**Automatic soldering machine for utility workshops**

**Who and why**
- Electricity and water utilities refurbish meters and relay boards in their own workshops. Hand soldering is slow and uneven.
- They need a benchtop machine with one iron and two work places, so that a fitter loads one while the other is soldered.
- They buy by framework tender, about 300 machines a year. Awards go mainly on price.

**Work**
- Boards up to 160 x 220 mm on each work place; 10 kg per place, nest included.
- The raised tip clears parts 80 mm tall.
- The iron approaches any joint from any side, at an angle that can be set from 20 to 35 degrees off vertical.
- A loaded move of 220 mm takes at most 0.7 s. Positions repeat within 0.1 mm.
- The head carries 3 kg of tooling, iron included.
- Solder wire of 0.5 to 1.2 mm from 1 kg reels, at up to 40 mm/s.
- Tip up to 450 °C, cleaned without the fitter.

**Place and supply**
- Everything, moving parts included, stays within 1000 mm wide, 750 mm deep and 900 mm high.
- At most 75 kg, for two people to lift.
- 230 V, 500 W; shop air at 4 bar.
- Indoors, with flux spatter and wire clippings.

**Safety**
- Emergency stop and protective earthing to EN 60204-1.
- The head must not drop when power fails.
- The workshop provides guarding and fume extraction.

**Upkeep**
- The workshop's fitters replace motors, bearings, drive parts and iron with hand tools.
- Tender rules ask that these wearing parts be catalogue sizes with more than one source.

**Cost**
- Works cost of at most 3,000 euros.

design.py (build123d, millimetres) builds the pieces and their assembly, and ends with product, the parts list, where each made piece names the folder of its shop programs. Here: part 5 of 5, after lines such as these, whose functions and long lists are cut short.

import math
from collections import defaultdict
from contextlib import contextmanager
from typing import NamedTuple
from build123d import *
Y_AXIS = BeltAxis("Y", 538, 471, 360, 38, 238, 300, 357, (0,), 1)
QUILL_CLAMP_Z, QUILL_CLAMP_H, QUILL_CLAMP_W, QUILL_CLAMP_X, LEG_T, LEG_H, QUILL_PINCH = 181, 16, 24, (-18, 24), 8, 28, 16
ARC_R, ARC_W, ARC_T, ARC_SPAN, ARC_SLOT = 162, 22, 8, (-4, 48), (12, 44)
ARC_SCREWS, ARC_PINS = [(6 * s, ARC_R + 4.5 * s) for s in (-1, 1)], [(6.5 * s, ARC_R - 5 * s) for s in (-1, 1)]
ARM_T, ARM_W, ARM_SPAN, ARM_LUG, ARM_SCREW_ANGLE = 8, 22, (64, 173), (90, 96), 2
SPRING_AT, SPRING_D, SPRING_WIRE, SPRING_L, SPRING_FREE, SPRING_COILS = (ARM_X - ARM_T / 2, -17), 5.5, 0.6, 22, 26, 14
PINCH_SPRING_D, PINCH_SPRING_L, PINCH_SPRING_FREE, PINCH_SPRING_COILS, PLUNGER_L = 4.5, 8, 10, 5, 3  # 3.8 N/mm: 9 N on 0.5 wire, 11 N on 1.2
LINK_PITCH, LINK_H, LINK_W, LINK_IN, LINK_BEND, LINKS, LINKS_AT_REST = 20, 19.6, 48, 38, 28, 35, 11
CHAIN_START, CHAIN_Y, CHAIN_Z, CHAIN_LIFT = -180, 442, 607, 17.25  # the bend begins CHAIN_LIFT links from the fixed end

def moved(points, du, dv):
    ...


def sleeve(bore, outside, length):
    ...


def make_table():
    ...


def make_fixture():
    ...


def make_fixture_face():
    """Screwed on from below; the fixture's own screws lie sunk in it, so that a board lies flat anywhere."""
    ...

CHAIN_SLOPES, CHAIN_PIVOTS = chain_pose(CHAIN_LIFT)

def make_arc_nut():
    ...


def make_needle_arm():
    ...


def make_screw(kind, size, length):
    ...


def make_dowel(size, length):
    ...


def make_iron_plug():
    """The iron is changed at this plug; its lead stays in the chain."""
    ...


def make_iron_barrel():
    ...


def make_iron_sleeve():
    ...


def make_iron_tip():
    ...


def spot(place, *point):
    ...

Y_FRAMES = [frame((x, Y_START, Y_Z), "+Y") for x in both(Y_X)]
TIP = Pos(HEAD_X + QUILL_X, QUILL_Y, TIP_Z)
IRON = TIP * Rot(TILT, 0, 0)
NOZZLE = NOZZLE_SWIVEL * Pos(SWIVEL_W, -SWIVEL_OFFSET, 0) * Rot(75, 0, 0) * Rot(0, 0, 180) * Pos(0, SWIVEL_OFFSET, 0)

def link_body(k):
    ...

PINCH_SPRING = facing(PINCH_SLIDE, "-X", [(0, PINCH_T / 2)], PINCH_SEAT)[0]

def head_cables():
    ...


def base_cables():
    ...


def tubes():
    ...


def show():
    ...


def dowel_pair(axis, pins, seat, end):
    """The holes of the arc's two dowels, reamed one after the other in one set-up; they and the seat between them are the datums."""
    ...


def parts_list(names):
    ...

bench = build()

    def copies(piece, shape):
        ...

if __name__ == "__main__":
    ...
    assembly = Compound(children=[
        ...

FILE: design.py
        *copies("Iron barrel", make_iron_barrel()),  # Iron barrel
        *copies("Iron sleeve", make_iron_sleeve()),  # Iron sleeve
        *copies("Iron tip", make_iron_tip()),  # Iron tip
        *copies("Iron plug", make_iron_plug()),  # Iron plug
        *copies("Needle arm", make_needle_arm()),  # Needle arm
        *copies("Wire needle", sleeve(1.5, 2.1, 36)),  # Wire needle
        *copies("Arc nut", make_arc_nut()),  # Arc nut
        *copies("Table", make_table()),  # Table
        *copies("Dowel 4x20", make_dowel(4, 20)),  # Dowel 4x20
        *copies("Fixture", make_fixture()),  # Fixture
        *copies("Fixture face", make_fixture_face()),  # Fixture face
        *copies("Button screw M5x12", make_screw("Button", 5, 12)),  # Button screw M5x12
        *copies("Cap screw M6x12", make_screw("Cap", 6, 12)),  # Cap screw M6x12
        *copies("Button screw M4x12", make_screw("Button", 4, 12)),  # Button screw M4x12
        *copies("Button screw M3x6", make_screw("Button", 3, 6)),  # Button screw M3x6
        *copies("Button screw M3x8", make_screw("Button", 3, 8)),  # Button screw M3x8
        *copies("Button screw M4x8", make_screw("Button", 4, 8)),  # Button screw M4x8
        *copies("Button screw M3x25", make_screw("Button", 3, 25)),  # Button screw M3x25
        *copies("Cap screw M3x10", make_screw("Cap", 3, 10)),  # Cap screw M3x10
        *copies("Set screw M4x5", make_screw("Set", 4, 5)),  # Set screw M4x5
        *copies("Cap screw M4x10", make_screw("Cap", 4, 10)),  # Cap screw M4x10
        *copies("Cap screw M4x14", make_screw("Cap", 4, 14)),  # Cap screw M4x14
        *copies("Button screw M3x10", make_screw("Button", 3, 10)),  # Button screw M3x10
        *copies("Cap screw M3x8", make_screw("Cap", 3, 8)),  # Cap screw M3x8
        *copies("Cap screw M4x35", make_screw("Cap", 4, 35)),  # Cap screw M4x35
        *copies("Button screw M4x16", make_screw("Button", 4, 16)),  # Button screw M4x16
        *copies("Cap screw M4x12", make_screw("Cap", 4, 12)),  # Cap screw M4x12
        *copies("Button screw M4x10", make_screw("Button", 4, 10)),  # Button screw M4x10
        *copies("Button screw M4x20", make_screw("Button", 4, 20)),  # Button screw M4x20
        *copies("Cap screw M8x16", make_screw("Cap", 8, 16)),  # Cap screw M8x16
        *copies("Cap screw M5x16", make_screw("Cap", 5, 16)),  # Cap screw M5x16
        *copies("Button screw M3x12", make_screw("Button", 3, 12)),  # Button screw M3x12
        *copies("Cap screw M4x45", make_screw("Cap", 4, 45)),  # Cap screw M4x45
        *copies("Cap screw M3x6", make_screw("Cap", 3, 6)),  # Cap screw M3x6
        *copies("Cap screw M3x25", make_screw("Cap", 3, 25)),  # Cap screw M3x25
        *copies("Cap screw M4x30", make_screw("Cap", 4, 30)),  # Cap screw M4x30
        *copies("Set screw M3x4", make_screw("Set", 3, 4)),  # Set screw M3x4
        *copies("Cap screw M4x50", make_screw("Cap", 4, 50)),  # Cap screw M4x50
        *copies("Cap screw M3x16", make_screw("Cap", 3, 16)),  # Cap screw M3x16
        *copies("Cap screw M3x20", make_screw("Cap", 3, 20)),  # Cap screw M3x20
        *copies("Cap screw M4x16", make_screw("Cap", 4, 16)),  # Cap screw M4x16
        *copies("Cap screw M3x45", make_screw("Cap", 3, 45)),  # Cap screw M3x45
        *copies("Cap screw M4x25", make_screw("Cap", 4, 25)),  # Cap screw M4x25
        *copies("Cap screw M4x20", make_screw("Cap", 4, 20)),  # Cap screw M4x20
        *copies("Cap screw M2x16", make_screw("Cap", 2, 16)),  # Cap screw M2x16
    ])

    product = {
        "name": "Twin-table gantry soldering robot",
        "yearly": 300,
        "pieces": parts_list(bench.places),
        "bodies": bench.bodies,
        "joins": bench.joins,
        "joints": bench.joints,
        "stops": bench.stops,
        "couples": bench.couples,
        "loops": [{"between": [link_body(LINKS - 2), "carriage"], "at": [CHAIN_PIVOTS[-2][0], CHAIN_Y, CHAIN_PIVOTS[-2][1]], "axis": [0, 1, 0]}],
        "springs": [{"copy": "Cushion spring-1", "from": ["tilt arm", spot(IRON, *SPRING_AT, ARM_LUG[0])], "to": ["iron", spot(IRON, *SPRING_AT, ARM_LUG[0] - SPRING_L)]},
                    {"copy": "Pinch spring-1", "from": ["carriage", spot(PINCH_SPRING, 0, 0, PINCH_SPRING_L)], "to": ["pinch slide", PINCH_SPRING.position]}],
        "tolerances": {"Tilt arc": dowel_pair("Z", ARC_PINS, ARC_T, 0), "Quill clamp": dowel_pair("X", moved(ARC_PINS, 0, -QUILL_CLAMP_Z), QUILL_CLAMP_X[0], QUILL_CLAMP_X[0] + LEG_T)},
        "drives": bench.drives,
        "tools": [{"on": "Quill-1", "at": TIP.position, "payload_kg": 3}] + [{"on": f"Table-{k}", "at": spot(place, Y_AXIS.saddle, 0, 70), "payload_kg": 10} for k, place in enumerate(Y_FRAMES, 1)],
        "carries": [{"on": [f"Fixture face-{k}"], "newtons": 100} for k in (1, 2)],
        # Rails:  230 V 2.5 A: inlet (fuse in L) - red rocker (L and N) - terminal strip - supply; strip - green rocker (L and N) - strip - temperature controller.
        #         Earth: inlet - its own stud on the floor plate; rear panel, console, supply and temperature controller each have another; the frame's joint faces are left bare.
        #         24 V 14.6 A from the supply, by 1.5 mm2 to the fuse block: T 2 A - board (1 A, with relay coil, brake, valve and fan);
        #         T 8 A - one pole of the stop relay - drivers 1 to 3 (5.5 A); T 5 A - its other pole - drivers 4 to 6 (3.5 A). The drivers' plugs bear 10 A.
        #         5 V and 3.3 V are made on the board, for the sensors, the drivers' inputs and the processor. 36 V 4.2 A: temperature controller - iron.
        # Motors: drivers 1 to 6 feed Y1, Y2, X, Z (3 A, 4 x 0.75 mm2), R (1.5 A, 4 x 0.5) and feed (1.5 A, 4 x 0.25); board J11 to J16 give them step and direction.
        # Inputs: home sensors of Y1, Y2, X, Z and R on J21 to J25, their LEDs through 180 ohms; the run-out switch's COM and NO on pins 1 and 2 of J26, closed by the wire;
        #         the six buttons on J31 to J36, all filtered and clamped; the pendant socket on J2.
        # Outputs: Z brake J5, air valve J6, fan J7, heater stand-by J8. The stop button (J3) lies in series with the relay's coil (J4) and the brake, and is read by the processor.
        #         It cuts the step pulses and the brake's current at once; the brake closes in 30 ms, and the relay drops the drivers' power after 0.1 to 0.4 s, so Z never hangs free.
        # Plugs:  each pin-out has its own: JST VH for 24 V in; latching JST XA of 2, 3 and 4 ways for stop button, relay and brake; Molex SPOX for the valve, KK for the fan, JST PH for stand-by;
        #         JST XH of 2, 3, 4 and 5 ways for buttons, drivers, sensors and pendant.
        "cables": base_cables() + head_cables() + tubes(),
        "order": bench.steps,
        "show": show(),
        "spec": {"size": [820, 600, 800], "grams": 65000, "volts": 230, "watts": 500, "hot": {"Iron tip-1": 450},
                 "flows": [{"of": "air", "bar": 4, "in": spot(NOZZLE, 0, 0, 29), "out": spot(NOZZLE, 0, 0, -10), "bore": 1.8}]},
    }
